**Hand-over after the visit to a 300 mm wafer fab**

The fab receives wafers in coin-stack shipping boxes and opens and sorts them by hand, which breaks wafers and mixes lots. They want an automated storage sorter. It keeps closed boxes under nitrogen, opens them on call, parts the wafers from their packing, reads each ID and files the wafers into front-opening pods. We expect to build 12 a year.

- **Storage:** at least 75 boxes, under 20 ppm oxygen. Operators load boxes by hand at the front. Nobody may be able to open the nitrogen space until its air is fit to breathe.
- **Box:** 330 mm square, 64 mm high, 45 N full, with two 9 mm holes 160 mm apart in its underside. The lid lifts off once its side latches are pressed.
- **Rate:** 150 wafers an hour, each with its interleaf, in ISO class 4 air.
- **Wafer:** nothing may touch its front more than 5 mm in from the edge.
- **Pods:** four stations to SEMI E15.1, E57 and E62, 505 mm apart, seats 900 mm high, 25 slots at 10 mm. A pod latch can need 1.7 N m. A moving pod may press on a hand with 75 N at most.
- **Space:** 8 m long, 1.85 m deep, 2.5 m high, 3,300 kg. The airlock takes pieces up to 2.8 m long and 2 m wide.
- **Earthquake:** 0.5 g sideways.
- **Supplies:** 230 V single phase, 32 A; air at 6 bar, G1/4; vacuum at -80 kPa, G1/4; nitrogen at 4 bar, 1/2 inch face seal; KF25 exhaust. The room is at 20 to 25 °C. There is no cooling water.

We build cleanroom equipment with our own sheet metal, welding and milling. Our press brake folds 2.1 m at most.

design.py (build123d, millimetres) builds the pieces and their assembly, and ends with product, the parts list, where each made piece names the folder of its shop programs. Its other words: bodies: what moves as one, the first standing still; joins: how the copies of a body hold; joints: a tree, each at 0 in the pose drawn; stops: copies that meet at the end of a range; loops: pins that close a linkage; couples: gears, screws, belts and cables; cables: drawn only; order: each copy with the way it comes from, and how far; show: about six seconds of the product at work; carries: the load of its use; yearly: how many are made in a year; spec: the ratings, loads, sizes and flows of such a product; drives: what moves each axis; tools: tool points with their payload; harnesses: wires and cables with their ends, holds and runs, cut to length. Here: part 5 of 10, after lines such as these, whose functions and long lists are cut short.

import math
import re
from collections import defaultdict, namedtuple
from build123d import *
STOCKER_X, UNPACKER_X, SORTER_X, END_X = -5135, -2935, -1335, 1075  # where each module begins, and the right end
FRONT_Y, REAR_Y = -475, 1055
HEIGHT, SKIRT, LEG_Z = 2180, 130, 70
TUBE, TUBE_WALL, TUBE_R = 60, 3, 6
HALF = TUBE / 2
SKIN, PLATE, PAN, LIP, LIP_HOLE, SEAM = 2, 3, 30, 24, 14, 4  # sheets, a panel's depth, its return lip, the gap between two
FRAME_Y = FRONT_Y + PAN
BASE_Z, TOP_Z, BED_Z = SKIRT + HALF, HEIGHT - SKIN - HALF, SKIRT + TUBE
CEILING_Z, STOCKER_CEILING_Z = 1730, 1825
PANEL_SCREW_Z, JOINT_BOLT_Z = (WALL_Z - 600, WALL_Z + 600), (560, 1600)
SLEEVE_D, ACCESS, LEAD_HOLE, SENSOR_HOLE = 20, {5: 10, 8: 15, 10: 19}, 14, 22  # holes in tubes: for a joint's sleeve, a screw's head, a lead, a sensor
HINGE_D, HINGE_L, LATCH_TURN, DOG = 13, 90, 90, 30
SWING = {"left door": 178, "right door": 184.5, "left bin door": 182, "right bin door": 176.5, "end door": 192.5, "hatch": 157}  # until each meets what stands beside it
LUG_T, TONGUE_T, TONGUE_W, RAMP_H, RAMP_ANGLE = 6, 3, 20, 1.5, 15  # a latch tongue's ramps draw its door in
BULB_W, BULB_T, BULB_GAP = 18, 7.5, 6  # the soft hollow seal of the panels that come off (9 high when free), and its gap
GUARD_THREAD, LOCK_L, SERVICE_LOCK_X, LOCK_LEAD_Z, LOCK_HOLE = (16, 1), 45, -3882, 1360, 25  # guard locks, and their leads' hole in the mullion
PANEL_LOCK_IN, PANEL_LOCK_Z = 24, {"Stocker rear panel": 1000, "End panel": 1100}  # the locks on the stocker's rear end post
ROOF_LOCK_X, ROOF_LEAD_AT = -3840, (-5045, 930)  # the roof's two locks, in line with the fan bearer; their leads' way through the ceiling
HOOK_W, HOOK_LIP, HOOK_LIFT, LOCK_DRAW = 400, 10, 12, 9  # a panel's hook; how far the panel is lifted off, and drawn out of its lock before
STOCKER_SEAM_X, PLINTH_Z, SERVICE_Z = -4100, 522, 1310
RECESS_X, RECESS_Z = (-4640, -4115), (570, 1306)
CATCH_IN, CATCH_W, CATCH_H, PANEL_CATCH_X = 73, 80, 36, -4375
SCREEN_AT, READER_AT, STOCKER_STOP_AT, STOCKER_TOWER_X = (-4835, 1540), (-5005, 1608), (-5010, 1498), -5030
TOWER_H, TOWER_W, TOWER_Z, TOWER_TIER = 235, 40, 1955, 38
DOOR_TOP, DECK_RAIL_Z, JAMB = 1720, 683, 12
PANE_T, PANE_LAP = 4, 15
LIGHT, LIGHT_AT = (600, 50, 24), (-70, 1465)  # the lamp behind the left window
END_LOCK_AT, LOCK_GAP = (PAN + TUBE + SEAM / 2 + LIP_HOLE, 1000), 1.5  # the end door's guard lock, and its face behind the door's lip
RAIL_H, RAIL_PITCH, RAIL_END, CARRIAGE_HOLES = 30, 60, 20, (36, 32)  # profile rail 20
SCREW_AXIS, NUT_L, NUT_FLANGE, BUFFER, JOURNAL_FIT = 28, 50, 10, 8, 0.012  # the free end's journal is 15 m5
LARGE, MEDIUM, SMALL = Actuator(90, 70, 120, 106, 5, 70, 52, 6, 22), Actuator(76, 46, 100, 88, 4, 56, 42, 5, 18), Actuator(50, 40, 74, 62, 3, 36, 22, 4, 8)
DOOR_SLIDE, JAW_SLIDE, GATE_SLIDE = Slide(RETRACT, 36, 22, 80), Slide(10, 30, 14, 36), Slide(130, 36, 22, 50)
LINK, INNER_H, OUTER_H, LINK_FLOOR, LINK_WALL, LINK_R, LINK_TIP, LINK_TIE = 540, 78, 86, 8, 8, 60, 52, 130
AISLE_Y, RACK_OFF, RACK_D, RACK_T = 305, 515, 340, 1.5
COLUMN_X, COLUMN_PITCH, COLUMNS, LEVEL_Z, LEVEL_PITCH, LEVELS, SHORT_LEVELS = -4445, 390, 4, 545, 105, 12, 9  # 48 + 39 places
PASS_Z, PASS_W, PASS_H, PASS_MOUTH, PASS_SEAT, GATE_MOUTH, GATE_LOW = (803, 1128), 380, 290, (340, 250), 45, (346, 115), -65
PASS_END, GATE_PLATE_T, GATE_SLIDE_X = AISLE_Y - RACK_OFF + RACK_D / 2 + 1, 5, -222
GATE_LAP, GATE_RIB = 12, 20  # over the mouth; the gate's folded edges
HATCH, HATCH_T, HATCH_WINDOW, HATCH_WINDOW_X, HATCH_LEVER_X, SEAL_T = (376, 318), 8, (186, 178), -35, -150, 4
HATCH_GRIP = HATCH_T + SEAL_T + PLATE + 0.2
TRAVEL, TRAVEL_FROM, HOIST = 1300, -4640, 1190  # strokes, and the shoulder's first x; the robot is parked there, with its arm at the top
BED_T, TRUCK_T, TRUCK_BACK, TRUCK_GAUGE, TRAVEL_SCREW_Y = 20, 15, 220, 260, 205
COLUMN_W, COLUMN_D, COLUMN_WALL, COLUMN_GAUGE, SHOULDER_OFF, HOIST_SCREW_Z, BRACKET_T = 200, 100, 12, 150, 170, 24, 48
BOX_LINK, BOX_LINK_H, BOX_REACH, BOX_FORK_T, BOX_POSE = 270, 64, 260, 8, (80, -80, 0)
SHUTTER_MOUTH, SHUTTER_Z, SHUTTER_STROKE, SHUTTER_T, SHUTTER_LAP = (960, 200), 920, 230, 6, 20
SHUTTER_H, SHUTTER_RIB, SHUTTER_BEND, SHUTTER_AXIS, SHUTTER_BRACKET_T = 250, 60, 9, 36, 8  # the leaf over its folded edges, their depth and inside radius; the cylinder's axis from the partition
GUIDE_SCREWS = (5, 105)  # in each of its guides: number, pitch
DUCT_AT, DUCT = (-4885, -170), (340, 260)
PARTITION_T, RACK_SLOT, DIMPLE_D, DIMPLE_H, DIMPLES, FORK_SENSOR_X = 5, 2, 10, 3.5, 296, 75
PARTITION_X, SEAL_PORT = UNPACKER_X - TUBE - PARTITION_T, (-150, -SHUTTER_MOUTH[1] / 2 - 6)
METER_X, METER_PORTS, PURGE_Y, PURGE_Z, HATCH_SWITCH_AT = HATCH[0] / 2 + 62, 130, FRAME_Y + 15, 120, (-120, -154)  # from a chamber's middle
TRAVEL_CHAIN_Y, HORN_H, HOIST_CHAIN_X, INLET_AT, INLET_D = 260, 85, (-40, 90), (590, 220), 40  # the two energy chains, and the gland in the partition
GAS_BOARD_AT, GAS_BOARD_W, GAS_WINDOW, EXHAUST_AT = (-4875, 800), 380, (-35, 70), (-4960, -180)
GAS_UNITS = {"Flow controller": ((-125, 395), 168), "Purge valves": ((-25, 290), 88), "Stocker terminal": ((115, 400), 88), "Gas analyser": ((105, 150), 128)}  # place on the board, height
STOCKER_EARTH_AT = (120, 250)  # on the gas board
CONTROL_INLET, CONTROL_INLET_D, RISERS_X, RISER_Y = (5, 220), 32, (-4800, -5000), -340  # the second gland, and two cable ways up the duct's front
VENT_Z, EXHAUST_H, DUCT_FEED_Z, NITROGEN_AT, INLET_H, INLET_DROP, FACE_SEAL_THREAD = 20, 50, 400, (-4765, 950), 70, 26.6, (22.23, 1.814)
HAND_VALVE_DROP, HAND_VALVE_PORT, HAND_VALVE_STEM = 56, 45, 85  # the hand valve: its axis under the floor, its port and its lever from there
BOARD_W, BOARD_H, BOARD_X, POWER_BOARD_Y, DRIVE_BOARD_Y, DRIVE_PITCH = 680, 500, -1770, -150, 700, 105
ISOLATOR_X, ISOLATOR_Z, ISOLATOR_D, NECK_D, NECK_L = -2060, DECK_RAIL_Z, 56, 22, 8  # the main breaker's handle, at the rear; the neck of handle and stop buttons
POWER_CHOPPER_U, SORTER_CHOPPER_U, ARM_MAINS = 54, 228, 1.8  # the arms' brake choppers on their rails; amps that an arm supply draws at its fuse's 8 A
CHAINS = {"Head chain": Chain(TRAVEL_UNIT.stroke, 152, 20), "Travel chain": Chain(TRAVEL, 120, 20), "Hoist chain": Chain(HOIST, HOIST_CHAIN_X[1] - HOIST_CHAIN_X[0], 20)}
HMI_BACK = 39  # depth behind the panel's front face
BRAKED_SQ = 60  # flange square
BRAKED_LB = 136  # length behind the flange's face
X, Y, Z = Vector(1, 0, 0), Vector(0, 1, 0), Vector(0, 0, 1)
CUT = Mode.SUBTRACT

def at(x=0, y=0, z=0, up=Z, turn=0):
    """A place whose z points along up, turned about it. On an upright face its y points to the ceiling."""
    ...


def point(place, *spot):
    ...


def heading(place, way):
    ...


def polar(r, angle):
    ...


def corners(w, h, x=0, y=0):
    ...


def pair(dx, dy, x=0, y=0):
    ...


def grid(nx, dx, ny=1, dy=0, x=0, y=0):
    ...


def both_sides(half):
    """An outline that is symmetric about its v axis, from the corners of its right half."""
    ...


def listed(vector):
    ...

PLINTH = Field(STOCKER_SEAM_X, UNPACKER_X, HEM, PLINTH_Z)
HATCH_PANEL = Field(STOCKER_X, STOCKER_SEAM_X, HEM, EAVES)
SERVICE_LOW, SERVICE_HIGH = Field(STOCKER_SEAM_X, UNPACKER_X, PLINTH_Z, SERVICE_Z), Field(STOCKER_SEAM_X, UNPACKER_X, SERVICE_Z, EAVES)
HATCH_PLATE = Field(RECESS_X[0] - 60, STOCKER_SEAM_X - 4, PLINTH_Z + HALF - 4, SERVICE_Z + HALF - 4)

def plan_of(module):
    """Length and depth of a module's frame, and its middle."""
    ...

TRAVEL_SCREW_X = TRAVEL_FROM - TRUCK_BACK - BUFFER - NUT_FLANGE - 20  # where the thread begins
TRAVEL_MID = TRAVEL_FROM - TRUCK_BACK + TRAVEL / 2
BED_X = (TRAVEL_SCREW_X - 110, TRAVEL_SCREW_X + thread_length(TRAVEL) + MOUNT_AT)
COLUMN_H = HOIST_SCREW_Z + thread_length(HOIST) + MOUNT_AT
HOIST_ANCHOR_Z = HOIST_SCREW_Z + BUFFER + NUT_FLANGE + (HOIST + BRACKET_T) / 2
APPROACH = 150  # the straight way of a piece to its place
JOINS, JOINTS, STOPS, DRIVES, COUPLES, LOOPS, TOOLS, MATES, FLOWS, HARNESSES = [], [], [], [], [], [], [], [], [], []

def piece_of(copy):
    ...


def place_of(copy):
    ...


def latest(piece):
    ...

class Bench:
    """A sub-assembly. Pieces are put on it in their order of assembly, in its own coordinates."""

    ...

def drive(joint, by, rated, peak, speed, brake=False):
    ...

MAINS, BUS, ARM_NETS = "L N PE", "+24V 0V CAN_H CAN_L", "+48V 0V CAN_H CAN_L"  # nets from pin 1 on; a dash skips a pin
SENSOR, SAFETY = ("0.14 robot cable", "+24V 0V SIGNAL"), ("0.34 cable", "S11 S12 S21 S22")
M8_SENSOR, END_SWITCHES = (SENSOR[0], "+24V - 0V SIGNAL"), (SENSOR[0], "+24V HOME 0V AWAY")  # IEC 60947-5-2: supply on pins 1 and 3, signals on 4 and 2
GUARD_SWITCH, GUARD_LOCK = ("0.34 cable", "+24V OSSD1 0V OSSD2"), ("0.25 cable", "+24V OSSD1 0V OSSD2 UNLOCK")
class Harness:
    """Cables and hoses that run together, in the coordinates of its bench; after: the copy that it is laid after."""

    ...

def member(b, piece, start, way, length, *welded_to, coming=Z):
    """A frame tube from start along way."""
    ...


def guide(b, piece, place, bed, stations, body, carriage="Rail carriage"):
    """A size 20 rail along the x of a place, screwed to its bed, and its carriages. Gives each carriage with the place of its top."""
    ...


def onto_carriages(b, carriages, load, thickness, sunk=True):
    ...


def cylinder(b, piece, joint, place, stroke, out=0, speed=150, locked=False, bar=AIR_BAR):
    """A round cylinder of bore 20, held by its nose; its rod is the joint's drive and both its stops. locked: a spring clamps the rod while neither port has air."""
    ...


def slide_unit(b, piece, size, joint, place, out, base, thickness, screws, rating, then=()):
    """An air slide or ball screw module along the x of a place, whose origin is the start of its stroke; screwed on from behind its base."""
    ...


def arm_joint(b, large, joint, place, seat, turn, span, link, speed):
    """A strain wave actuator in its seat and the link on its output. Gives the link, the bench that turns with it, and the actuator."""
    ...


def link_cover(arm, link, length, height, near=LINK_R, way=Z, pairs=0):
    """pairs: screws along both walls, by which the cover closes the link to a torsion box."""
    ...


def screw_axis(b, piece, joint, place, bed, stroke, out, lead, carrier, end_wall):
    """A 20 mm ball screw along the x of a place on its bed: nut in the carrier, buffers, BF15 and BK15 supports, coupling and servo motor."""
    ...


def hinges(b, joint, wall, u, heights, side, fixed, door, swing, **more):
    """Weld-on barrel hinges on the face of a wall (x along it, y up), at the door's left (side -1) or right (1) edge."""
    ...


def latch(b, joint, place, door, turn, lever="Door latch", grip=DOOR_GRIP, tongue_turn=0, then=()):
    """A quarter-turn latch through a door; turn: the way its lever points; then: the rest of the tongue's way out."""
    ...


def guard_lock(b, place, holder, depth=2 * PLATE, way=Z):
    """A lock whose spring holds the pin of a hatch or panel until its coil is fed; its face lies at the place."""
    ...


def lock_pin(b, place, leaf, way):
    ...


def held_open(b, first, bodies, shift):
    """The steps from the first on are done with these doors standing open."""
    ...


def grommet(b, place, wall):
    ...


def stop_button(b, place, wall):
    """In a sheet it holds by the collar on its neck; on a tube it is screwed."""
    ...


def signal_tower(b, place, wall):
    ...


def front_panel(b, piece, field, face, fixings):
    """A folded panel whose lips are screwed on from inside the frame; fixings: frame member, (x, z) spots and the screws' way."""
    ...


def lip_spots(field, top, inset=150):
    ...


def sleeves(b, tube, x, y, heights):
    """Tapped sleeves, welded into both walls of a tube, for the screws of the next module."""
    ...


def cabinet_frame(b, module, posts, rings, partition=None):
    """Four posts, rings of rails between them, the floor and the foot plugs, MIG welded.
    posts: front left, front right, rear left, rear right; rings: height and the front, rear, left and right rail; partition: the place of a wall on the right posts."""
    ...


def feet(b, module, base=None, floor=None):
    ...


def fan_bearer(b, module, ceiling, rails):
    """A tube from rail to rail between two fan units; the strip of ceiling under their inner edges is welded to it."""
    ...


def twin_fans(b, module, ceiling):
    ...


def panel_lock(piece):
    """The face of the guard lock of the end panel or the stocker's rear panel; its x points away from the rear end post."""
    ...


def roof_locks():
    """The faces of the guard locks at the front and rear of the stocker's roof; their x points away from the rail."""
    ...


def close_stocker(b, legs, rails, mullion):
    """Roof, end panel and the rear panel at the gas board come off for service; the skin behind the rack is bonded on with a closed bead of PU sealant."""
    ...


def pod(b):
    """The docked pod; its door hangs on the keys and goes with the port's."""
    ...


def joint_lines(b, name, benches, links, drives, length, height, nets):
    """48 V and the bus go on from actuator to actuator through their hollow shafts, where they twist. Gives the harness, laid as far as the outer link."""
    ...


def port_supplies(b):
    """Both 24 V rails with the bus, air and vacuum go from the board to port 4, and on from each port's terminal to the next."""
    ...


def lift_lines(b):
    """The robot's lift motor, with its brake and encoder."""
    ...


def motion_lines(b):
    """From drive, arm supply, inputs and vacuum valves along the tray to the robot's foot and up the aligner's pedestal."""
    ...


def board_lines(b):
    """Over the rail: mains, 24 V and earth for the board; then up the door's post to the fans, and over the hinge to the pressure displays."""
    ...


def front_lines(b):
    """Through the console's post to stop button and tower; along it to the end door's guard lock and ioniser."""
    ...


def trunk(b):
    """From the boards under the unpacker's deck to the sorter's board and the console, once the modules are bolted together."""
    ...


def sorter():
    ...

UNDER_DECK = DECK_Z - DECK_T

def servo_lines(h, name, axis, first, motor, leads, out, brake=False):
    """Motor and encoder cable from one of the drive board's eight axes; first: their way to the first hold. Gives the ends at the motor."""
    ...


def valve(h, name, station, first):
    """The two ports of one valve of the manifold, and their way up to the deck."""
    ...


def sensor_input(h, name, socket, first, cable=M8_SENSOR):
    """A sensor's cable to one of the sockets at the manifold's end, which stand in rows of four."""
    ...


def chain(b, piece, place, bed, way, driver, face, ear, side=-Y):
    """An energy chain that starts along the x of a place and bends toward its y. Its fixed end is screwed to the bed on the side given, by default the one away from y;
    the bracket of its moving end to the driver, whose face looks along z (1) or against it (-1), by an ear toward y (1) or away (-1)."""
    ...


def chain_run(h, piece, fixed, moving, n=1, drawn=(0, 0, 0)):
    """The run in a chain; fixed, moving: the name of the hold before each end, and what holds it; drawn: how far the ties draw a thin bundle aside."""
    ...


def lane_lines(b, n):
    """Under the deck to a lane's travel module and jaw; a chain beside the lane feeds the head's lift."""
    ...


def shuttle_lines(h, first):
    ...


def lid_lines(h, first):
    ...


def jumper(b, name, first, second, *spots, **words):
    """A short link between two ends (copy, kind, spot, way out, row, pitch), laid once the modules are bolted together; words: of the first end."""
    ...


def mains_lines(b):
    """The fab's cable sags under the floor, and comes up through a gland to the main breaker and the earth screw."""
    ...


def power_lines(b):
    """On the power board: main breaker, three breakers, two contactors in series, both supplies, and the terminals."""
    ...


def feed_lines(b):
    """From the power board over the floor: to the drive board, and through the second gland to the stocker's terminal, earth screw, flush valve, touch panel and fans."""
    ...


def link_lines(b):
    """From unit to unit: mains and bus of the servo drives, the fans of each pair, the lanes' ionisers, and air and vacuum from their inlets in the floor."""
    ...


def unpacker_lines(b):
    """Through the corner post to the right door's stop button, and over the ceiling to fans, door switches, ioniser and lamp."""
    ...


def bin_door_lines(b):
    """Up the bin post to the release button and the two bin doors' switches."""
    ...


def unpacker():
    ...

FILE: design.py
# ---------------------------------------------------------------- stocker
def box_robot():
    """A truck on two rails along the aisle, a column with a screw lift, and a jointed arm with a fork."""
    b = Bench("box robot", at(0, AISLE_Y, BED_Z + BED_T))
    truck_x = TRAVEL_FROM - TRUCK_BACK
    bed = b.put("Travel bed", at(sum(BED_X) / 2, 0, -BED_T))
    carriages = [c for v in (-1, 1) for c in guide(b, "Travel rail", at(TRAVEL_MID, v * TRUCK_GAUGE / 2), bed, [truck_x - TRAVEL_MID + u for u in (-80, 80)], "box travel", "Short carriage")]
    t = b.aside("box robot truck", at(truck_x, 0, RAIL_H + TRUCK_T), "box travel")
    column = t.put("Column")
    face = at(COLUMN_D / 2, 0, 0, X, 90)  # its x points up
    low = HOIST_SCREW_Z + BUFFER + NUT_FLANGE
    middle = low + 93 + HOIST / 2
    lifts = [c for v in (-1, 1) for c in guide(t, "Hoist rail", face * Pos(middle, v * COLUMN_GAUGE / 2), column, [HOIST / 2], "box lift")]
    shoulder = at(COLUMN_D / 2 + SHOULDER_OFF, 0, low + HOIST + BRACKET_T)
    bracket = t.put("Arm bracket", shoulder, X, "box lift")
    onto_carriages(t, lifts, bracket, 20, False)
    drive("box lift", screw_axis(t, "Hoist screw", "box lift", face * Pos(HOIST_SCREW_Z, 0), column, HOIST, HOIST, 10, bracket, COLUMN_WALL), 700, 2000, 250, True)
    truck = t.put("Truck plate", at(0, 0, -TRUCK_T), -Z)
    t.screw("M6x20", at(0, 0, -TRUCK_T, -Z), grid(2, COLUMN_D - COLUMN_WALL, 3, 70), truck, column, 7)
    block = t.put("Nut block", at(0, TRAVEL_SCREW_Y, 0))
    t.screw("M6x30", at(0, TRUCK_GAUGE / 2 + 4, 14), pair(0, 24), block, truck)
    chain(t, "Hoist chain", at(HOIST_CHAIN_X[0], COLUMN_W / 2 + CHAINS["Hoist chain"].height / 2, HOIST_ANCHOR_Z, Y, 90), column, Y, bracket, 1, 1, -Z)
    first, second, last = BOX_POSE
    inner, upper_arm, *drives = arm_joint(t.within(body="box lift"), True, "box shoulder", shoulder, bracket, first, (-100, 100), "Box upper arm", 120)
    outer, forearm, elbow = arm_joint(upper_arm, False, "box elbow", at(BOX_LINK, 0, BOX_LINK_H), inner, second - first, (-165, 165), "Box forearm", 120)
    fork, a, wrist = arm_joint(forearm, False, "box wrist", at(BOX_LINK, 0, BOX_LINK_H), outer, last - second, (-170, 170), "Box fork", 120)
    h = joint_lines(t.within(shoulder), "box arm", (upper_arm, forearm), (inner, outer), (*drives, elbow, wrist), BOX_LINK, BOX_LINK_H, ARM_NETS)
    h.end("wrist", wrist, "Micro-Fit 4", (BOX_LINK - MEDIUM.body / 2, 0, BOX_LINK_H - 20), -X, Y)
    h.run("outer link", "wrist")
    h.arm_wires("elbow", "wrist", ARM_NETS, 1, True)
    eye = a.put("Box sensor", at(FORK_SENSOR_X, 0, BOX_FORK_T), glue=fork)
    h = Harness(forearm, "box sensor", eye)
    h.end("input", wrist, "JST PH 3", (BOX_LINK - MEDIUM.body / 2, 0, BOX_LINK_H - 36), -X, Y, fitted_in_place=True)
    knee = [point(forearm.origin, BOX_LINK + u, 0, z) for u, z in ((-68, 22), (-45, LINK_FLOOR + 4), (-12, LINK_FLOOR + 4), (0, 32))]
    h.b = a
    h.end("sensor", eye, "lead", (FORK_SENSOR_X - 10, 0, BOX_FORK_T + 6), -X)
    h.run("input", *knee, (0, 0, -5), (18, 0, BOX_FORK_T + 12), "sensor")
    h.wires("input", "sensor", "AWG26 PTFE", SENSOR[1])
    link_cover(upper_arm, inner, BOX_LINK, BOX_LINK_H, way=[3 * Z, -200 * Y])
    link_cover(forearm, outer, BOX_LINK, BOX_LINK_H, LINK_TIP)
    a.put("Wafer box", at(BOX_REACH, 0, BOX_FORK_T), rests=fork)
    a.tool(fork, (BOX_REACH, 0, BOX_FORK_T), 5)
    b.fit(t, Z)
    onto_carriages(b, carriages, truck, TRUCK_T)
    drive("box travel", screw_axis(b, "Travel screw", "box travel", at(TRAVEL_SCREW_X, TRAVEL_SCREW_Y), bed, TRAVEL, 0, 20, block, COLUMN_WALL), 350, 1000, 400, True)
    return b, bed


def rack(side):
    """Punched shelves slotted into dividers and tack welded; the front rack leaves room for the pass chambers."""
    b = Bench("rear rack" if side > 0 else "front rack", at(COLUMN_X + COLUMN_PITCH * (COLUMNS - 1) / 2, AISLE_Y + side * RACK_OFF, 0, turn=90 - 90 * side))
    dividers = b.several("Rack divider", [at(side * u, 0, BED_Z) for u, _ in grid(COLUMNS + 1, COLUMN_PITCH)])
    shelves = []
    for level in range(LEVELS):
        short = side < 0 and level < SHORT_LEVELS
        shelves.append(b.put("Short shelf" if short else "Long shelf", at(-COLUMN_PITCH / 2 * short, 0, LEVEL_Z + LEVEL_PITCH * level), Y, weld=dividers[short:]))
    return b, dividers, shelves


def pass_chamber(b, n, face_plate):
    """The welded shell of a lock, with its gate plate and its bare hatch. Gives what fits it out once all welding is done."""
    z, hatch = PASS_Z[n - 1], f"hatch {n}"
    c = b.aside(f"pass chamber {n}", at(COLUMN_X, (FRAME_Y + PASS_END) / 2, z))
    low = c.put("Chamber half")
    c.put("Chamber seat", at(0, AISLE_Y - RACK_OFF - (FRAME_Y + PASS_END) / 2, SKIN - PASS_H / 2), weld=low)
    high = c.put("Chamber half", Rot(0, 180, 0), weld=low)
    b.fit(c, Y)
    JOINS.extend([half, face_plate, "weld"] for half in (low, high))
    g, f, wall = b.within(at(COLUMN_X, PASS_END, z, Y)), b.within(at(COLUMN_X, FRAME_Y - PLATE, z, -Y)), at(0, 0, SEAL_T + HATCH_T)
    plate = g.put("Gate plate", weld=[low, high])
    g.put("Gate keeper", at(-GATE_MOUTH[0] / 2 - GATE_LAP, 0, GATE_PLATE_T), weld=plate)
    d, bar_x = f.aside(hatch), HATCH[0] / 2 + SEAM + 10
    bar, door = d.put("Hinge bar", at(bar_x), weld=face_plate), d.put("Hatch", wall, body=hatch)
    hinges(d, hatch, wall, HATCH[0] / 2 + SEAM / 2, (-95, 95), 1, bar, door, SWING["hatch"], after={hatch + " latch": LATCH_TURN})
    lock_pin(d, at(*HATCH_SWITCH_AT, SEAL_T, -Z), door, -Z)
    f.fit(d, Z)

    def fit_out():
        first = len(f.steps)
        f.put("Hatch gasket", way=[40 * Z, -600 * X], glue=face_plate)
        guard_lock(f, at(*HATCH_SWITCH_AT, SEAL_T - LOCK_GAP), face_plate)
        held_open(f, first, [hatch], -200 * Y)
        f.put("Hatch pane", wall * at(HATCH_WINDOW_X, 0, -HATCH_T, -Z), [-550 * Z, -900 * X], hatch, glue=door)  # it comes flat through the gate's mouth, and is stood up
        f.steps[-1]["turn"] = {"at": listed(point(f.origin, 0, -HATCH_WINDOW[1] / 2 - PANE_LAP, -25)), "axis": [-1, 0, 0], "angle": 90}
        latch(f, hatch + " latch", wall * Pos(HATCH_LEVER_X, 0), door, 0, "Hatch latch", HATCH_GRIP, 180, [-150 * Z, 150 * X + GATE_LOW * Y, -500 * Z, -900 * X])
        g.put("Gate seal", at(0, GATE_LOW, GATE_PLATE_T), [10 * X, APPROACH * Z], glue=plate)
        table, top = slide_unit(g, "Gate slide", GATE_SLIDE, f"gate {n}", at(-GATE_SLIDE_X, GATE_LOW, GATE_PLATE_T, turn=90), 0, plate, GATE_PLATE_T, ("M4x12", pair(170, 0)), (100, 120, 150, True), [-20 * Z, (400 - z) * Y, 1500 * Z])
        gate = g.put("Gate", at(0, GATE_LOW, GATE_PLATE_T + SEAL_T + 0.2), [-PASS_H * Y if n == 1 else PASS_H * Y, APPROACH * Z], f"gate {n}")
        g.screw("M5x12", top * Pos(0, 0, PLATE), pair(36, 0), gate, table, grip=PLATE)
        for spot in pair(0, METER_PORTS, METER_X):
            f.hole(face_plate, at(*spot), LEAD_HOLE, PLATE)
        f.put("Purge meter", at(METER_X), clamp=face_plate)  # by the collars of its two ports
    return fit_out


def shutter(b, partition):
    """The sliding wall between nitrogen and the unpacker."""
    s = b.within(at(PARTITION_X, AISLE_Y, SHUTTER_Z, -X))
    nose = at(0, SHUTTER_H / 2 + 31 + SHUTTER_STROKE, SHUTTER_AXIS, -Y)
    s.put("Shutter bracket", nose, weld=partition)
    s.put("Shutter seal", glue=partition)
    cylinder(s, "Shutter cylinder", "shutter", nose, SHUTTER_STROKE, SHUTTER_STROKE, locked=True)
    s.put("Nose nut", nose * Pos(0, 0, SHUTTER_BRACKET_T), [-(SHUTTER_STROKE + 50) * Y, APPROACH * Z])
    rod, off_rod = s.within(at(0, SHUTTER_H / 2, SHUTTER_AXIS), "shutter"), [-25 * Y, APPROACH * Z]
    rod.put("Rod nut", at(up=Y), off_rod)
    s.put("Shutter", at(0, 0, SEAL_T + 0.2), off_rod, "shutter")
    rod.put("Rod nut", at(0, -SHUTTER_T, 0, -Y), off_rod)
    for turn in (0, 180):
        place = at(0, SHUTTER_STROKE / 2, 0, turn=turn) * Pos(SHUTTER_MOUTH[0] / 2 + SHUTTER_LAP + 0.3, 0)
        s.screw("M5x25", place * Pos(10, 0, 17), grid(1, 0, *GUIDE_SCREWS), s.put("Shutter guide", place, heading(place, X)), partition)


def stocker_lines(b):
    """Under the deck and through a sealed gland: to shutter and gates, and by two chains to the box robot's truck and arm."""
    h, deck, (y, low), wall = Harness(b, "stocker", latest("Screw M10x20")), "Deck-1", INLET_AT, PARTITION_X
    column, bracket, side, first = place_of("Column-1"), place_of("Arm bracket-1"), COLUMN_W / 2 + 8, [(-1675, 972, 668), "drives"]
    for name, u, v, along, d in (("board", -1680, 480, Y, 26), ("supply", -1680, 0, Y, 8), ("deck", -1900, AISLE_Y, X, 28), ("chutes", -2070, AISLE_Y, X, 28), ("nests", -2600, AISLE_Y, X, 28)):
        h.pad(name, (u, v, UNDER_DECK - d / 2), along, deck)
    h.hold("drives", (-1680, 900, UNDER_DECK - 20), Y)
    h.pad("rail", (UNPACKER_X + TUBE + 14, 470, DECK_RAIL_Z - 10), Y, "Cross rail-5")
    h.hold("gland", (wall - 30, y, low), X, by="Partition gland-1")
    h.hold("bed", (BED_X[1] - 60, y, BED_Z + BED_T + 8), X, tie="Travel bed-1")
    chain_run(h, "Travel chain", ("anchor", {"tie": "Travel bed-1"}), ("horn", {"tie": "Nut block-1"}))
    chain_run(h, "Hoist chain", ("hoist anchor", {"tie": "Column-1"}), ("bracket", {"tie": "Arm bracket-1"}), drawn=(0, -3, 0))
    h.run("drives", "board", (-1715, 345, 700), "deck", "chutes", "nests", (-2820, 340, 690), "rail", (-2855, y - 20, 600), (-2860, y, 320), (-2915, y, low + 12), "gland", "bed", "anchor", cover="braid")
    h.pad("column", point(column, -20, side, 260), Z, "Column-1")
    for name, z in (("back", 520), ("top", COLUMN_H - 60)):
        h.pad(name, point(column, -COLUMN_D / 2 - 7, 50, z), Z, "Column-1")
    h.run("horn", point(column, 70, TRAVEL_CHAIN_Y - 45, 105), point(column, 15, side + 35, 165), "column", "hoist anchor", cover="braid")
    h.run("column", point(column, -COLUMN_D / 2 - 12, side, 400), "back", "top", cover="braid")

    h.end("48 V", "Brake chopper-1", "ferrule", point(place_of("Brake chopper-1"), 0, -42.5, 62), -Z, X, pitch=7, after="Brake chopper-1")
    h.end("bus", "Computer-1", "pluggable 3.81 4", (BOARD_X - 140, DRIVE_BOARD_Y + 35, 594), Z, X, keyed="coding pins", fitted_in_place=True)
    h.end("arm", "Large actuator-1", "Micro-Fit 4", point(bracket, *polar(LARGE.body / 2, 140), 10 - LARGE.length), Vector(*polar(1, 140)), Z, fitted_in_place=True)
    h.run("48 V", *[(BOARD_X + POWER_CHOPPER_U, v, z) for v, z in ((-255, 435), (-300, 490), (-275, 630))], (BOARD_X + 70, -150, 690), "supply", (-1720, 260, 705), "deck")
    h.run("bus", (BOARD_X - 120, 790, 670), (BOARD_X - 20, 950, 665), *first)
    h.run("bracket", point(bracket, *polar(135, 140), -64), "arm")
    h.cable("48 V", "arm", "0.75 robot cable", "+48V 0V", 4)
    h.cable("bus", "arm", "0.25 screened robot cable", "- - CAN_H CAN_L")
    travel, lift = place_of("Braked servo-2").position, place_of("Braked servo-1").position
    for name, axis, motor, spots, out, *start in (("travel", 5, "Braked servo-2", [travel + (BRAKED_LB, k, 12) for k in (-10, 10)], X, "gland"),
                                                  ("hoist", 6, "Braked servo-1", [lift + (-BRAKED_SQ / 2, 0, k) for k in (50, 70)], -X, "top", lift + (-112, 25, 35))):
        for lead in servo_lines(h, name, axis, first, motor, spots, out, True):
            h.run(*start, lead)

    for name, v, z, along in (("wall", 880, 450, Z), ("jamb", 880, 850, Z), ("corner", 640, 1420, Y), ("lintel", 480, 1420, Y)):
        h.pad(name, (wall - 4, v, z), along, "Partition-1")
    h.run("gland", (wall - 65, y + 30, low + 30), (wall - 20, 830, 330), "wall", "jamb", (wall - 5, 875, 1320), (wall - 5, 780, 1415), "corner", "lintel", cover="braid")
    valve(h, "shutter", 4, first)
    for port, back in (("rod end", 8), ("cap end", 52 + SHUTTER_STROKE)):
        h.end(port, "Shutter cylinder-1", "fitting", place_of("Shutter cylinder-1").position + (0, 13.5, back), Y)
        h.run("lintel", port)
        h.hoses("shutter valve", port)
    h.end("shutter switches", "Shutter cylinder-1", "lead", place_of("Shutter cylinder-1").position + (0, 13.5, 30 + SHUTTER_STROKE / 2), Y)
    h.run("lintel", "shutter switches")
    sensor_input(h, "shutter switches", 8, first, END_SWITCHES)
    h.end("shutter seal", "Partition-1", "fitting", point(place_of("Partition-1"), *SEAL_PORT), X)
    h.run("nests", (-2800, 400, 660), (-2890, 420, 630), (-2948, 430, 642), (-2955, AISLE_Y - SEAL_PORT[0], 785), "shutter seal")
    valve(h, "shutter seal", 7, first)
    h.hoses("shutter seal valve", "shutter seal")
    for k in range(COLUMNS):
        h.pad(f"bearer {k + 1}", (COLUMN_X + COLUMN_PITCH * (k - 0.5), 60, BED_Z + 5), X, f"Bed bearer-{k + 1}")
    for n, z in enumerate(PASS_Z, 1):
        edge = COLUMN_X + GATE_SLIDE_X - GATE_SLIDE.width / 2
        h.pad(f"duct {n}", (edge - 55, DUCT_AT[1] + DUCT[1] / 2 + 5, z - 240), Z, "Return duct half-1")
        h.end(f"gate {n}", f"Gate slide-{n}", "fitting", (edge, PASS_END + GATE_PLATE_T + 8, z - 85), -X, Z, pitch=12)
        h.run(f"duct {n}", f"gate {n}")
        valve(h, f"gate {n}", 4 + n, first)
        h.hoses(f"gate {n} valve", f"gate {n}", 2)
        h.end(f"gate {n} switches", f"Gate slide-{n}", "lead", (edge, PASS_END + GATE_PLATE_T + 8, z - 55), -X)
        h.run(f"duct {n}", f"gate {n} switches")
        sensor_input(h, f"gate {n} switches", 8 + n, first, END_SWITCHES)
        stem = point(place_of(f"Gate seal-{n}"), 140, -GATE_MOUTH[1] / 2 - 10, 2.3)
        h.end(f"seal {n}", f"Gate seal-{n}", "mould", stem, -Z, fitted_in_place=True)
        h.run(f"duct {n}", stem + (-110, 8, -45), stem + (-25, 6, -35), f"seal {n}")
        valve(h, f"seal {n}", 7 + n, first)
        h.hoses(f"seal {n} valve", f"seal {n}")
    h.run("gland", (wall - 180, 480, 205), (wall - 330, 120, 200), *[f"bearer {k}" for k in range(COLUMNS, 0, -1)], (edge - 50, 0, 280), "duct 1", "duct 2", cover="braid")


def nitrogen_lines(b):
    """Inlet, flow controller and purge valves; then over the floor to the return duct and, through the purge meters and the chambers, to the exhaust."""
    def on(copy, spot, out):
        return copy, "fitting", point(place_of(copy), *spot), heading(place_of(copy), out), None

    jumper(b, "nitrogen inlet", (*on("Nitrogen inlet-1", (0, 0, INLET_H), Z), 0), (*on("Flow controller-1", (0, -84, 22), -Y), 0)).ready_made("out", "in", "PFA hose 12x10", 12)
    ends = on("Flow controller-1", (0, 84, 22), Y), on("Purge valves-1", (20, 44, 18), Y)
    jumper(b, "nitrogen flow", *[(*end, 0) for end in ends], ends[0][2] + (-20, 0, 70), ends[0][2] + (-100, 0, 70), ends[1][2] + (0, 4, 130)).ready_made("out", "in", "PFA hose 12x10", 12)
    h, window, duct = Harness(b, "nitrogen", latest("Screw M10x20")), point(place_of("Gas board-1"), *GAS_WINDOW), DUCT_AT[1] - DUCT[1] / 2
    for name, y in (("rear", 660), ("front", -130)):
        h.pad(name, (window.X, y, SKIRT + 9), Y, "Stocker floor-1")
    for name, x in (("left", COLUMN_X - 60), ("right", COLUMN_X + 160)):
        h.pad(name, (x, FRAME_Y + 6, 595), X, "Hatch plate-1")
    h.hold("between", (COLUMN_X + METER_X + 20, FRAME_Y + 4, PASS_Z[0] + 60), Z, by="tape", on="Hatch plate-1", after="Hatch plate-1")
    h.run("rear", "front", (window.X + 70, -290, 230), (-4685, -350, 480), (-4670, -400, 585), "left", "right", cover="braid")
    for name, u in (("stocker", 0), ("meter 1", -32), ("meter 2", 32)):
        h.end(name + " valve", *on("Purge valves-1", (u, -44, 18), -Y))
        h.run(name + " valve", window + (-u / 3, 60, 90), window + (-u / 3, 0, 0), "rear")
    h.end("stocker", "Return duct half-2", "fitting", (DUCT_AT[0], duct, DUCT_FEED_Z), -Y)
    h.run("front", (window.X - 30, duct, 190), (DUCT_AT[0], duct - 100, 320), "stocker")
    h.ready_made("stocker valve", "stocker", "PFA hose 10x8", 10)
    for n, z in enumerate(PASS_Z, 1):
        meter, port = f"Purge meter-{n}", -PLATE - PURGE_Y + FRAME_Y
        h.end(f"meter {n}", *on(meter, (0, -(METER_PORTS + LEAD_HOLE) / 2, port), -Y), after=meter)
        h.ready_made(f"meter {n} valve", f"meter {n}", "PFA hose 6x4", 6)
        inlet, vent = ((f"Chamber half-{2 * n - (side < 0)}", "fitting", (COLUMN_X + side * PASS_W / 2, PURGE_Y, z + side * PURGE_Z), side * X, None, 0) for side in (1, -1))
        jumper(b, f"purge {n}", (*on(meter, (0, (METER_PORTS + LEAD_HOLE) / 2, port), Y), 0), inlet, after=meter).ready_made("out", "in", "PFA hose 6x4", 6)
        v, x, way = Harness(b, f"vent {n}", "Relief valve-1"), -4715 - 22 * n, (X, -Y)[n - 1]
        v.end("chamber", *vent[:4])
        v.end("exhaust", *on("Exhaust stub-1", way * 20 + Z * VENT_Z, way))  # a check valve fitting
        v.pad("sill", (x, FRAME_Y + TUBE + 5, PLINTH_Z), Z, "Hatch rail-1")
        v.run("chamber", (x + 15, PURGE_Y + 20, z - PURGE_Z - 30), (x, FRAME_Y + TUBE + 4, PLINTH_Z + 55), "sill", (x - 40, -350, 250), Vector(*EXHAUST_AT, SKIRT + VENT_Z + 8) + way * 95 + (15, -15, 0), "exhaust")
        v.ready_made("chamber", "exhaust", "PFA hose 8x6", 8)
    h.run("right", (COLUMN_X + METER_X - 12, PURGE_Y, 625), "meter 1")
    h.run("right", (COLUMN_X + METER_X + 20, FRAME_Y + 5, 620), "between", "meter 2")

def terminal_lines(b):
    """From the stocker's terminal to the gas units beside it, and along the sill and up the duct to what the hatch panel carries."""
    terminal = place_of("Stocker terminal-1")
    for copy, port, spot, out, nets, *way in (
            ("Flow controller-1", (-55, 25, 30), (23, 20, 90), X, "+24V 0V SET FLOW OPEN", (-110, 28, 65)), ("Purge valves-1", (-55, -10, 30), (36, 0, 75), Z, "0V VALVE1 VALVE2 VALVE3 FLUSH", (-88, -15, 60), (-100, -65, 112)),
            ("Gas analyser-1", (-40, -44, 30), (-40, 64, 60), Y, "+24V 0V OXYGEN WATER")):
        ends = [(name, f"JST XH {len(nets.split())}", point(place_of(name), *mouth), heading(place_of(name), side), X if abs(side.Y) else Z, 0) for name, mouth, side in (("Stocker terminal-1", port, -X if port[0] == -55 else -Y), (copy, spot, out))]
        jumper(b, piece_of(copy).lower(), *ends, *[point(terminal, *spot) for spot in way], keyed="numbered sleeves").wires("out", "in", "AWG24 PTFE", nets, 0.6)
    h, x, wall = Harness(b, "stocker front", latest("Screw M10x20")), RISERS_X[1], DUCT_AT[1] - DUCT[1] / 2 - 7
    h.pad("board", point(terminal, 55, 20, -PLATE - 8), Z, "Gas board-1")
    for name, y in (("rear", 560), ("front", -100)):
        h.pad(name, (STOCKER_X + 20, y, BED_Z + 8), Y, "Side sill-1")
    for name, z in (("low", 520), ("waist", 860), ("high", 1380)):
        h.pad(name, (x, wall, z), Z, "Return duct half-2")
    h.run("board", (STOCKER_X + 75, 765, 370), (STOCKER_X + 22, 680, 225), "rear", "front", (STOCKER_X + 40, -270, 235), (x - 15, wall - 12, 380), "low", "waist", "high", cover="braid")
    for k, (name, copy, pad, back, *cable) in enumerate((
            ("hatch 1", "Guard lock-1", "low", LOCK_L, *GUARD_LOCK), ("hatch 2", "Guard lock-2", "waist", LOCK_L, *GUARD_LOCK), ("stop", "Stop guard-1", "high", NECK_L, *SAFETY),
            ("reader", "Code reader-1", "high", 0, "0.25 screened cable", "+24V TX 0V RX"), ("tower", "Signal tower-1", "high", 0, "0.25 cable", "0V RED AMBER GREEN BLUE WHITE"))):
        lead = point(place_of(copy), 0, 0, -back)
        h.end(name + " port", "Stocker terminal-1", f"pluggable 3.81 {len(cable[1].split())}", point(terminal, 18 * k - 36, 44, 26), Z, Y, keyed="coding pins", fitted_in_place=True)
        if name in ("reader", "tower"):
            h.end(name, copy, f"M8 {len(cable[1].split())}", lead, Y, fitted_in_place=True)
        else:
            h.end(name, copy, "lead", lead, Y)
        h.run(name + " port", point(terminal, 14 * k - 18, 115, 35), point(terminal, 5 * k + 30, 135, -5), "board")
        way = [(x + 90, wall - 45, lead.Z - 10), lead + (-95, 12, 0), lead + (-35, 30, 0)] if back == LOCK_L else [(x, RISER_Y, STOCKER_CEILING_Z)] * (name == "tower") + [lead + (0, 105, -25)]
        h.run(pad, *way, name)
        h.cable(name + " port", name, *cable)
    rail_y, rail_z = FRAME_Y + HALF, SERVICE_Z + HALF + 5
    for name, u, tube in (("lintel", x + 220, "Hatch rail-2"), ("mullion", STOCKER_SEAM_X - 200, "Hatch rail-2"), ("rail", SERVICE_LOCK_X - 110, "Service rail-1")):
        h.hold(name, (u, rail_y, rail_z), X, by="tape", on=tube, after="Plinth-1")
    h.run("high", (x + 30, wall - 45, 1450), (x + 120, rail_y, 1385), "lintel", "mullion", *[(STOCKER_SEAM_X + u, rail_y, LOCK_LEAD_Z) for u in (-HALF, HALF)], "rail", cover="braid")
    for n in (1, 2):
        lead = point(place_of(f"Guard lock-{n + 2}"), 0, 0, -LOCK_L)
        h.end(f"panel {n}", f"Guard lock-{n + 2}", "lead", lead, Y)
        h.run("rail", (lead.X - 45, rail_y + 18, rail_z + 4), (lead.X - 12, rail_y + 62, lead.Z + 28), lead + (0, 28, 0), f"panel {n}")
    h.end("screen", "Touch panel-1", "pluggable 3.81 2", (SCREEN_AT[0] - 70, FRONT_Y + HMI_BACK, SCREEN_AT[1] - 40), Y, X, fitted_in_place=True)
    h.run("high", (SCREEN_AT[0] - 95, wall - 35, SCREEN_AT[1] - 60), "screen")
    for k, (name, *cable) in enumerate((("panel 1", *GUARD_LOCK), ("panel 2", *GUARD_LOCK), ("screen", "0.5 cable", "+24V 0V", 0.6))):
        h.end(name + " port", "Stocker terminal-1", f"pluggable 3.81 {len(cable[1].split())}", point(terminal, 20 * k - 10, 20, 45), Y, Z, keyed="coding pins", fitted_in_place=True)
        h.run(name + " port", point(terminal, 18 * k - 5, 70, 95), point(terminal, 12 * k + 10, 150, 45), point(terminal, 5 * k + 42, 145, -10), "board")
        h.cable(name + " port", name, *cable)


def lock_lines(b):
    """From the stocker's terminal up the rear end post to the guard locks of rear panel and end panel, and over the ceiling to the roof's."""
    h, terminal, (u, v), level = Harness(b, "panel locks", latest("Screw M10x20")), place_of("Stocker terminal-1"), ROOF_LEAD_AT, STOCKER_CEILING_Z + PLATE
    for name, z, r in (("low", 680, 6), ("high", 860, 6), ("waist", 1230, 4.5), ("head", 1600, 4.5)):
        h.pad(name, (STOCKER_X + TUBE + r, REAR_Y - TUBE + 14, z), Z, "Rear end post-1")
    for name, x in (("left", u + 180), ("middle", u + 540), ("right", ROOF_LOCK_X - 270)):
        h.pad(name, (x, v, level + 4.5), X, "Stocker ceiling-1")
    for name, y in (("back", 760), ("bearer", 265), ("front", -230)):
        h.pad(name, (ROOF_LOCK_X, y, level + TUBE + 3), Y, "Cross rail-4")
    h.run("low", "high")
    h.run("high", "waist", "head", (u, v, STOCKER_CEILING_Z), (u + 45, v, STOCKER_CEILING_Z + 42), "left", "middle", "right", cover="braid")
    h.run("right", (ROOF_LOCK_X - 35, v, level + TUBE + 14), "back", "bearer", "front")
    for n, (name, k, hold) in enumerate((("rear", 0, "high"), ("end", 1, "high"), ("roof front", -1, "front"), ("roof rear", -2, "right")), 5):
        lock = f"Guard lock-{n}"
        lead, out = point(place_of(lock), 0, 0, -LOCK_L), heading(place_of(lock), -Z)
        h.end(name + " port", "Stocker terminal-1", "pluggable 3.81 5", point(terminal, 20 * k + 10, -22, 45), Y, Z, keyed="coding pins", fitted_in_place=True)
        h.end(name, lock, "lead", lead, out)
        h.run(name + " port", point(terminal, 15 * k + 40, 0, 155), "low")
        h.run(hold, lead + out * 42 - 45 * Z, name)
        h.cable(name + " port", name, *GUARD_LOCK)


def stocker():
    b = Bench("stocker")
    _, deep, x, y = plan_of("Stocker")
    legs, rails, floor = cabinet_frame(b, "Stocker", ("Front end post", "Front joint post", "Rear end post", "Rear joint post"), {
        BASE_Z: ("Stocker front sill", "Stocker rear sill", "Side sill", "Side sill"), STOCKER_CEILING_Z: ("Stocker rail", "Stocker rail", "Cross rail", "Cross rail"),
        TOP_Z: ("Stocker top rail", "Stocker rear rail", "Roof rail", "Roof rail")}, at(UNPACKER_X - TUBE, AISLE_Y, SHUTTER_Z, -X))
    base, head, top = rails.values()
    front, frame_face, wall, clear = at(0, FRONT_Y, 0, -Y), at(0, FRAME_Y, 0, -Y), FRAME_Y + HALF, STOCKER_CEILING_Z - HALF - BED_Z
    anchors = sleeves(b, legs[1], UNPACKER_X, wall, JOINT_BOLT_Z) + sleeves(b, legs[3], UNPACKER_X, REAR_Y - HALF, JOINT_BOLT_Z)
    mullion = member(b, "Stocker mullion", (STOCKER_SEAM_X, wall, BED_Z), Z, clear, base["front"], head["front"], coming=-Y)
    lefts = [member(b, "Hatch rail", (STOCKER_X + TUBE, wall, z), X, STOCKER_SEAM_X - HALF - STOCKER_X - TUBE, legs[0], mullion, coming=-Y) for z in (PLINTH_Z, SERVICE_Z)]
    rights = [member(b, piece, (STOCKER_SEAM_X + HALF, wall, z), X, UNPACKER_X - TUBE - STOCKER_SEAM_X - HALF, legs[1], mullion, coming=-Y) for piece, z in (("Service sill", PLINTH_Z), ("Service rail", SERVICE_Z))]
    catches = [(SERVICE_LOW.x, PLINTH_Z + CATCH_IN, PLINTH_Z + HALF, rights[0]), (SERVICE_LOW.x, SERVICE_Z - CATCH_IN, SERVICE_Z - HALF, rights[1]),
               (SERVICE_LOW.x, SERVICE_Z + CATCH_IN, SERVICE_Z + HALF, rights[1]), (SERVICE_LOW.x, HEIGHT - CATCH_IN - 2, TOP_Z - HALF, top["front"]), (PANEL_CATCH_X, HEIGHT - CATCH_IN - 2, TOP_Z - HALF, top["front"])]
    lugs = [b.put("Catch lug", frame_face * at(u, root, -TUBE_R - LUG_T, turn=180 * (z < root)), -Y, weld=tube) for u, z, root, tube in catches]
    lock_lugs = {piece: b.put("Lock lug", panel_lock(piece), heading(panel_lock(piece), Z), weld=legs[2]) for piece in PANEL_LOCK_Z}
    dividers_x = [COLUMN_X + COLUMN_PITCH * (k - 0.5) for k in range(COLUMNS + 1)]
    bearers = [member(b, "Bed bearer" if u < BED_X[1] else "Cross rail", (u, FRAME_Y + TUBE, BASE_Z), Y, deep - 2 * TUBE, base["front"], base["rear"]) for u in dividers_x]
    partition = latest("Partition")
    JOINS.extend([partition, other, "weld"] for other in (legs[3], base["rear"], head["rear"], top["rear"], *rights, floor))  # gas-tight seams, all round
    JOINS.extend([floor, leg, "weld"] for leg in legs)
    shutter(b, partition)
    inlets = {"Partition gland": at(PARTITION_X, *INLET_AT, -X), "Mains gland": at(PARTITION_X, *CONTROL_INLET, -X)}
    for inlet, d in zip(inlets.values(), (INLET_D, CONTROL_INLET_D)):
        b.hole(partition, inlet, d, PARTITION_T)
    face_plate = b.put("Hatch plate", frame_face * Pos(HATCH_PLATE.x, HATCH_PLATE.z), -Y, weld=[mullion, lefts[1]])
    shelves = {}
    for side in (-1, 1):
        group, dividers, shelves[side] = rack(side)
        b.fit(group, [-5 * side * Y - 5 * X, HEIGHT * Z])
        JOINS.extend([divider, bearer, "weld"] for divider, bearer in zip(dividers, bearers))
        if side < 0:
            chambers = [pass_chamber(b, n, face_plate) for n in (1, 2)]
    rear_mullion = member(b, "Stocker rear mullion", (x, REAR_Y - HALF, BED_Z), Z, clear, base["rear"], head["rear"], coming=Y)
    for side, tube in ((-1, mullion), (1, rear_mullion)):  # each shelf's back is welded to a mullion, which braces the rack along the aisle
        JOINS.extend([shelf, tube, "weld"] for shelf in shelves[side])
    for u, v, side, way in ((STOCKER_SEAM_X, wall, "front", -Y), (x, REAR_Y - HALF, "rear", Y)):
        member(b, "Plenum mullion", (u, v, STOCKER_CEILING_Z + HALF), Z, TOP_Z - STOCKER_CEILING_Z - TUBE, head[side], top[side], coming=way)
    c = b.aside("stocker ceiling")
    ceiling = c.put("Stocker ceiling", at(x, y, STOCKER_CEILING_Z), weld=[head["front"], head["rear"], head["left"], partition])
    for turn in (0, 180):
        c.put("Return duct half", at(*DUCT_AT, STOCKER_CEILING_Z, turn=turn), -Z, weld=ceiling)
    b.fit(c, Z)
    fan_bearer(b, "Stocker", ceiling, head)
    roof_lugs = [b.put("Lock lug", lock, weld=top[side]) for lock, side in zip(roof_locks(), ("front", "rear"))]  # racks and ceiling come in from above, before them
    g = b.within(at(*GAS_BOARD_AT, SKIRT, Y))
    board = g.put("Gas board", way=[70 * Y, 500 * Z], weld=floor)
    for piece, spot, d in (("Nitrogen inlet", NITROGEN_AT, 19.3), ("Exhaust stub", EXHAUST_AT, 40.3)):
        b.hole(floor, at(*spot, SKIRT), d, SKIN)
        b.put(piece, at(*spot, SKIRT), -80 * Z, weld=floor)
    MATES.append([latest("Exhaust stub"), "KF25 flange", [*EXHAUST_AT, SKIRT - 30], [0, 0, -1]])
    b.within(at(*EXHAUST_AT, SKIRT)).flow("nitrogen", 0.002, (17, 0, VENT_Z), (0, 0, -25), 6)
    feet(b, "Stocker", base, floor)

    # Inside
    for fit_out in chambers:
        fit_out()
    for spot in ((RISERS_X[0], RISER_Y), ROOF_LEAD_AT):
        grommet(b, at(*spot, STOCKER_CEILING_Z + PLATE), ceiling)
    for piece, inlet in inlets.items():
        b.put(piece, inlet, -2200 * X, clamp=partition)  # by its own spring clips
    b.put("Work light", at(UNPACKER_X - TUBE, *LIGHT_AT, X), X, glue=partition)
    b.put("Relief valve", at(*EXHAUST_AT, SKIRT + EXHAUST_H), [30 * Z, -400 * X])
    cock = at(*NITROGEN_AT, SKIRT - HAND_VALVE_DROP)
    hand_valve = b.put("Nitrogen valve", cock, [-20 * Z, 300 * Y])
    MATES.append([hand_valve, "face seal 1/2 male", listed(point(cock, HAND_VALVE_PORT)), [1, 0, 0]])
    robot, bed = box_robot()
    b.fit(robot, -X)
    for u, bearer in zip(dividers_x[:COLUMNS], bearers):
        b.screw("M6x30", at(u, AISLE_Y, BED_Z + BED_T), pair(0, 170), bed, bearer, then=[100 * Z, 50 * X, 1200 * Y])
    for piece, (spot, height) in GAS_UNITS.items():
        g.screw("M5x8", at(*spot, 3), pair(0, height + 18), g.put(piece, at(*spot)), board, kind="Button screw")
    g.screw("M6x10", at(*STOCKER_EARTH_AT), [(0, 0)], [], board, kind="Earth screw", then=[140 * Z, 100 * Y, 300 * Z])

    # Skin
    b.put("Recess seal", frame_face * Pos(sum(RECESS_X) / 2, sum(RECESS_Z) / 2, PLATE), -Y, glue=face_plate)
    plinth = front_panel(b, "Plinth", PLINTH, FRONT_Y, [(rights[0], lip_spots(PLINTH, True, 120))])
    panel = front_panel(b, "Hatch panel", HATCH_PANEL, FRONT_Y, [(base["front"], [lip_spots(HATCH_PANEL, False, inset)[k] for k, inset in enumerate((450, 300))], 150 * Z, 20 * X, 1500 * Y), (top["front"], lip_spots(HATCH_PANEL, True))])
    b.put("Sealant bead", frame_face, "poured", glue=[plinth, panel, base["front"], mullion, rights[0], top["front"], *legs[:2]])
    for sheet, rail in ((plinth, rights[0]), (panel, top["front"])):  # these two stay on: the closed bead bonds their rims to the frame
        JOINS.extend([sheet, tube, "glue"] for tube in (base["front"], mullion, rail))
    locks, panels = [frame_face * Pos(SERVICE_LOCK_X, SERVICE_Z + side * (SEAM / 2 + LIP_HOLE)) for side in (-1, 1)], []
    for lock in locks:
        guard_lock(b, lock, rights[1])
        b.hole(rights[1], lock * at(0, math.copysign(5, SERVICE_Z - lock.position.Z), -TUBE, -Z), LOCK_HOLE, TUBE_R)
    for piece, lug in lock_lugs.items():
        guard_lock(b, panel_lock(piece), lug, TUBE_R + LUG_T)
    for lock, lug in zip(roof_locks(), roof_lugs):
        guard_lock(b, lock, lug, TUBE_R + LUG_T)
    for way in (-X, X):
        b.hole(mullion, at(STOCKER_SEAM_X + way.X * HALF, wall, LOCK_LEAD_Z, way), LOCK_HOLE, TUBE_R)
    for piece, field, lock in zip(("Low service panel", "High service panel"), (SERVICE_LOW, SERVICE_HIGH), locks):
        s = b.aside(piece.lower())
        panels.append(s.put(piece, frame_face * Pos(field.x, field.z), -Y))
        hung = field == SERVICE_HIGH  # the low one is stood on the plinth
        if hung:
            s.put("Deep panel hook", frame_face * Pos(field.x, STOCKER_CEILING_Z + HALF, PAN - SKIN), Y, weld=panels[-1])
        lock_pin(s, lock * at(0, 0, BULB_GAP, -Z), panels[-1], Y)
        seal = s.put(piece.replace("panel", "seal"), frame_face * Pos(field.x, field.z, BULB_GAP - BULB_T), Y, glue=panels[-1])
        b.hole(seal, lock * Pos(0, 0, BULB_GAP), 8.5, BULB_T)
        b.fit(s, [-LOCK_DRAW * Y, HOOK_LIFT * Z, -APPROACH * Y] if hung else -Y)
    for (u, z, *_), lug, sheet in zip(catches, lugs, (panels[0], panels[0], panels[1], panels[1], panel)):
        b.screw("M6x30", front * Pos(u, z, -14), [(0, 0)], b.put("Panel catch", front * Pos(u, z), -Y, clamp=sheet), lug)
    screen, glass = b.unit(-Y, ("Touch panel", front * Pos(*SCREEN_AT)), ("Touch panel screen", front * Pos(*SCREEN_AT)))
    JOINS.append([glass, screen, "glue"])
    b.put("Screen clip", front * at(*SCREEN_AT, -SKIN), [110 * Y, -600 * X], clamp=screen)
    reader = front * Pos(*READER_AT)
    b.hole(panel, reader, LEAD_HOLE, TUBE_R)
    b.screw("M4x12", reader * Pos(0, 0, 40), pair(0, 110), b.put("Code reader", reader, -Y), panel, 32)
    stop_button(b, front * Pos(*STOCKER_STOP_AT), panel)
    signal_tower(b, front * Pos(STOCKER_TOWER_X, TOWER_Z), panel)
    chain(b, "Travel chain", robot.origin * at(TRAVEL_MID, TRAVEL_CHAIN_Y, CHAINS["Travel chain"].height / 2, Y), bed, [12 * Z, -1200 * X], latest("Nut block"), 1, -1)
    twin_fans(b, "Stocker", ceiling)
    return b, anchors, lambda whole: close_stocker(whole, legs, rails, rear_mullion)


# ---------------------------------------------------------------- the whole machine
def machine():
    """The three modules are pushed together and bolted; wiring, roofs and rear panels follow."""
    b = Bench("machine")
    left, left_anchors, close_left = stocker()
    middle, middle_legs, middle_anchors, close_middle = unpacker()
    right, right_legs, close_right = sorter()
    b.fit(middle, Z)
    b.fit(left, -X)
    b.fit(right, X)
    for sleeve, post in zip(left_anchors + middle_anchors, [middle_legs[0]] * 2 + [middle_legs[2]] * 2 + [right_legs[2]] * 2 + [right_legs[0]]):
        under_deck = post == right_legs[0]
        b.screw("M10x20", place_of(sleeve) * Pos(0, 0, TUBE), [(0, 0)], post, sleeve, TUBE - TUBE_WALL, then=[100 * Y, 270 * X, 1200 * Y] if under_deck else ())
    for close in (close_left, close_middle, close_right):
        close(b)
    stocker_lines(b)
    shuttle_lines(*lane_lines(b, 1))
    lid_lines(*lane_lines(b, 2))
    for lines in (mains_lines, power_lines, feed_lines, link_lines, unpacker_lines, bin_door_lines, nitrogen_lines, terminal_lines, lock_lines):
        lines(b)
    port_supplies(b)
    lift_lines(b)
    motion_lines(b)
    board_lines(b)
    front_lines(b)
    trunk(b)
    pod(b)
    return b.steps


ORDER = machine()


# ---------------------------------------------------------------- features
PIECES = {}


def entry(**words):
    def listed_piece(function):
        PIECES[function.__name__] = words
        return function
    return listed_piece


def made(material, finish, **more):
    return entry(material=material, finish=finish, **more)


def bought(name, material=None, finish=None, grams=None, **more):
    return entry(bought=name, **({"material": material, "finish": finish, "grams": grams} if material else {}), **more)


def male(d, pitch, z0, z1):
    return {"male": True, "d": d, "pitch": pitch, "from": [0, 0, z0], "to": [0, 0, z1]}


def outline(points):
    """A face through corners (u, v) or (u, v, radius)."""
    spots, ends, edges = [Vector(p[0], p[1]) for p in points], [], []
    for k, here in enumerate(spots):
        radius = points[k][2] if len(points[k]) > 2 else 0
        back, on = (spots[k - 1] - here).normalized(), (spots[(k + 1) % len(spots)] - here).normalized()
        half = math.radians(back.get_angle(on)) / 2
        ends.append((here + back * (radius / math.tan(half)), here + (back + on).normalized() * (radius / math.sin(half) - radius), here + on * (radius / math.tan(half))) if radius else (here,))
    for corner, following in zip(ends, ends[1:] + ends[:1]):
        edges += [Edge.make_three_point_arc(*corner)] if len(corner) == 3 else []
        edges += [Edge.make_line(corner[-1], following[0])] if (corner[-1] - following[0]).length > 1e-6 else []
    return Face(Wire(edges))


def prism(points, z0, z1, mode=Mode.ADD, on=Plane.XY):
    """A sketch through points, extruded from z0 to z1 over a plane."""
    extrude(on.offset(z0) * outline(points), z1 - z0, dir=on.z_dir, mode=mode)


def slab(w, h, z0, z1, r=0, spots=((0, 0),), mode=Mode.ADD, on=Plane.XY):
    """Rectangles with corner radius r about spots, extruded from z0 to z1."""
    extrude([on.offset(z0) * outline([(u, v, r) for u, v in corners(w, h, *spot)]) for spot in spots], z1 - z0, dir=on.z_dir, mode=mode)


def disc(d, z0, z1, spots=((0, 0),), mode=Mode.ADD, on=Plane.XY):
    with BuildSketch(on.offset(z0)) as sketch:
        with Locations(*spots):
            Circle(d / 2)
    extrude(sketch.sketch, z1 - z0, dir=on.z_dir, mode=mode)


def pocket(w, h, z0, z1, r=0, spots=((0, 0),), on=Plane.XY):
    slab(w, h, z0, z1, r, spots, CUT, on)


def bore(d, z0, z1, spots=((0, 0),), on=Plane.XY):
    disc(d, z0, z1, spots, CUT, on)


def block(xs, ys, zs, r=0, mode=Mode.ADD):
    slab(xs[1] - xs[0], ys[1] - ys[0], *zs, r, [(sum(xs) / 2, sum(ys) / 2)], mode)


def turned(points, mode=Mode.ADD):
    """A profile (radius, z) revolved about z."""
    revolve(Plane.XZ * outline(points), Axis.Z, mode=mode)


def tapered(low, z0, high, z1, mode=Mode.ADD):
    loft([Plane.XY.offset(z0) * outline(low), Plane.XY.offset(z1) * outline(high)], ruled=True, mode=mode)


def sheet_section(points, t):
    """Sheet of thickness t, to the left of a line of corners (u, v) or (u, v, inside radius); bends have radius t unless given."""
    spots, face, back = [Vector(p[0], p[1]) for p in points], [], []
    normals = [Z.cross(b - a).normalized() for a, b in zip(spots, spots[1:])]
    for k, here in enumerate(spots):
        before, after = normals[max(k - 1, 0)], normals[min(k, len(normals) - 1)]
        turn, inside = before.cross(after).Z, points[k][2] if len(points[k]) > 2 else t
        radii = (0, 0) if abs(turn) < 1e-9 else (inside + t, inside) if turn > 0 else (inside, inside + t)
        there = here + (before + after) * (t / (1 + before.dot(after)))
        face.append((here.X, here.Y, radii[0]))
        back.append((there.X, there.Y, radii[1]))
    return face + back[::-1]


def bent(points, t, v0, v1, on=Plane.XY):
    prism(sheet_section(points, t), v0, v1, on=on)


def pan(w, h, lips=None, depth=PAN, t=SKIN, back=0):
    """A panel folded on four sides, its face at z = depth, its corners relieved. lips: "ends" (top and bottom), "sides" or "left" have a return lip on z = back."""
    for on, across, along, lipped in ((Plane.XZ, w, h, lips in ("sides", "left")), (Plane.YZ, h, w, lips == "ends")):
        section = both_sides([(across / 2 - LIP, back)] * lipped + [(across / 2, back), (across / 2, depth)])
        bent(section[lipped and lips == "left":], t, 2 * t + 0.5 - along / 2, along / 2 - 2 * t - 0.5, on)
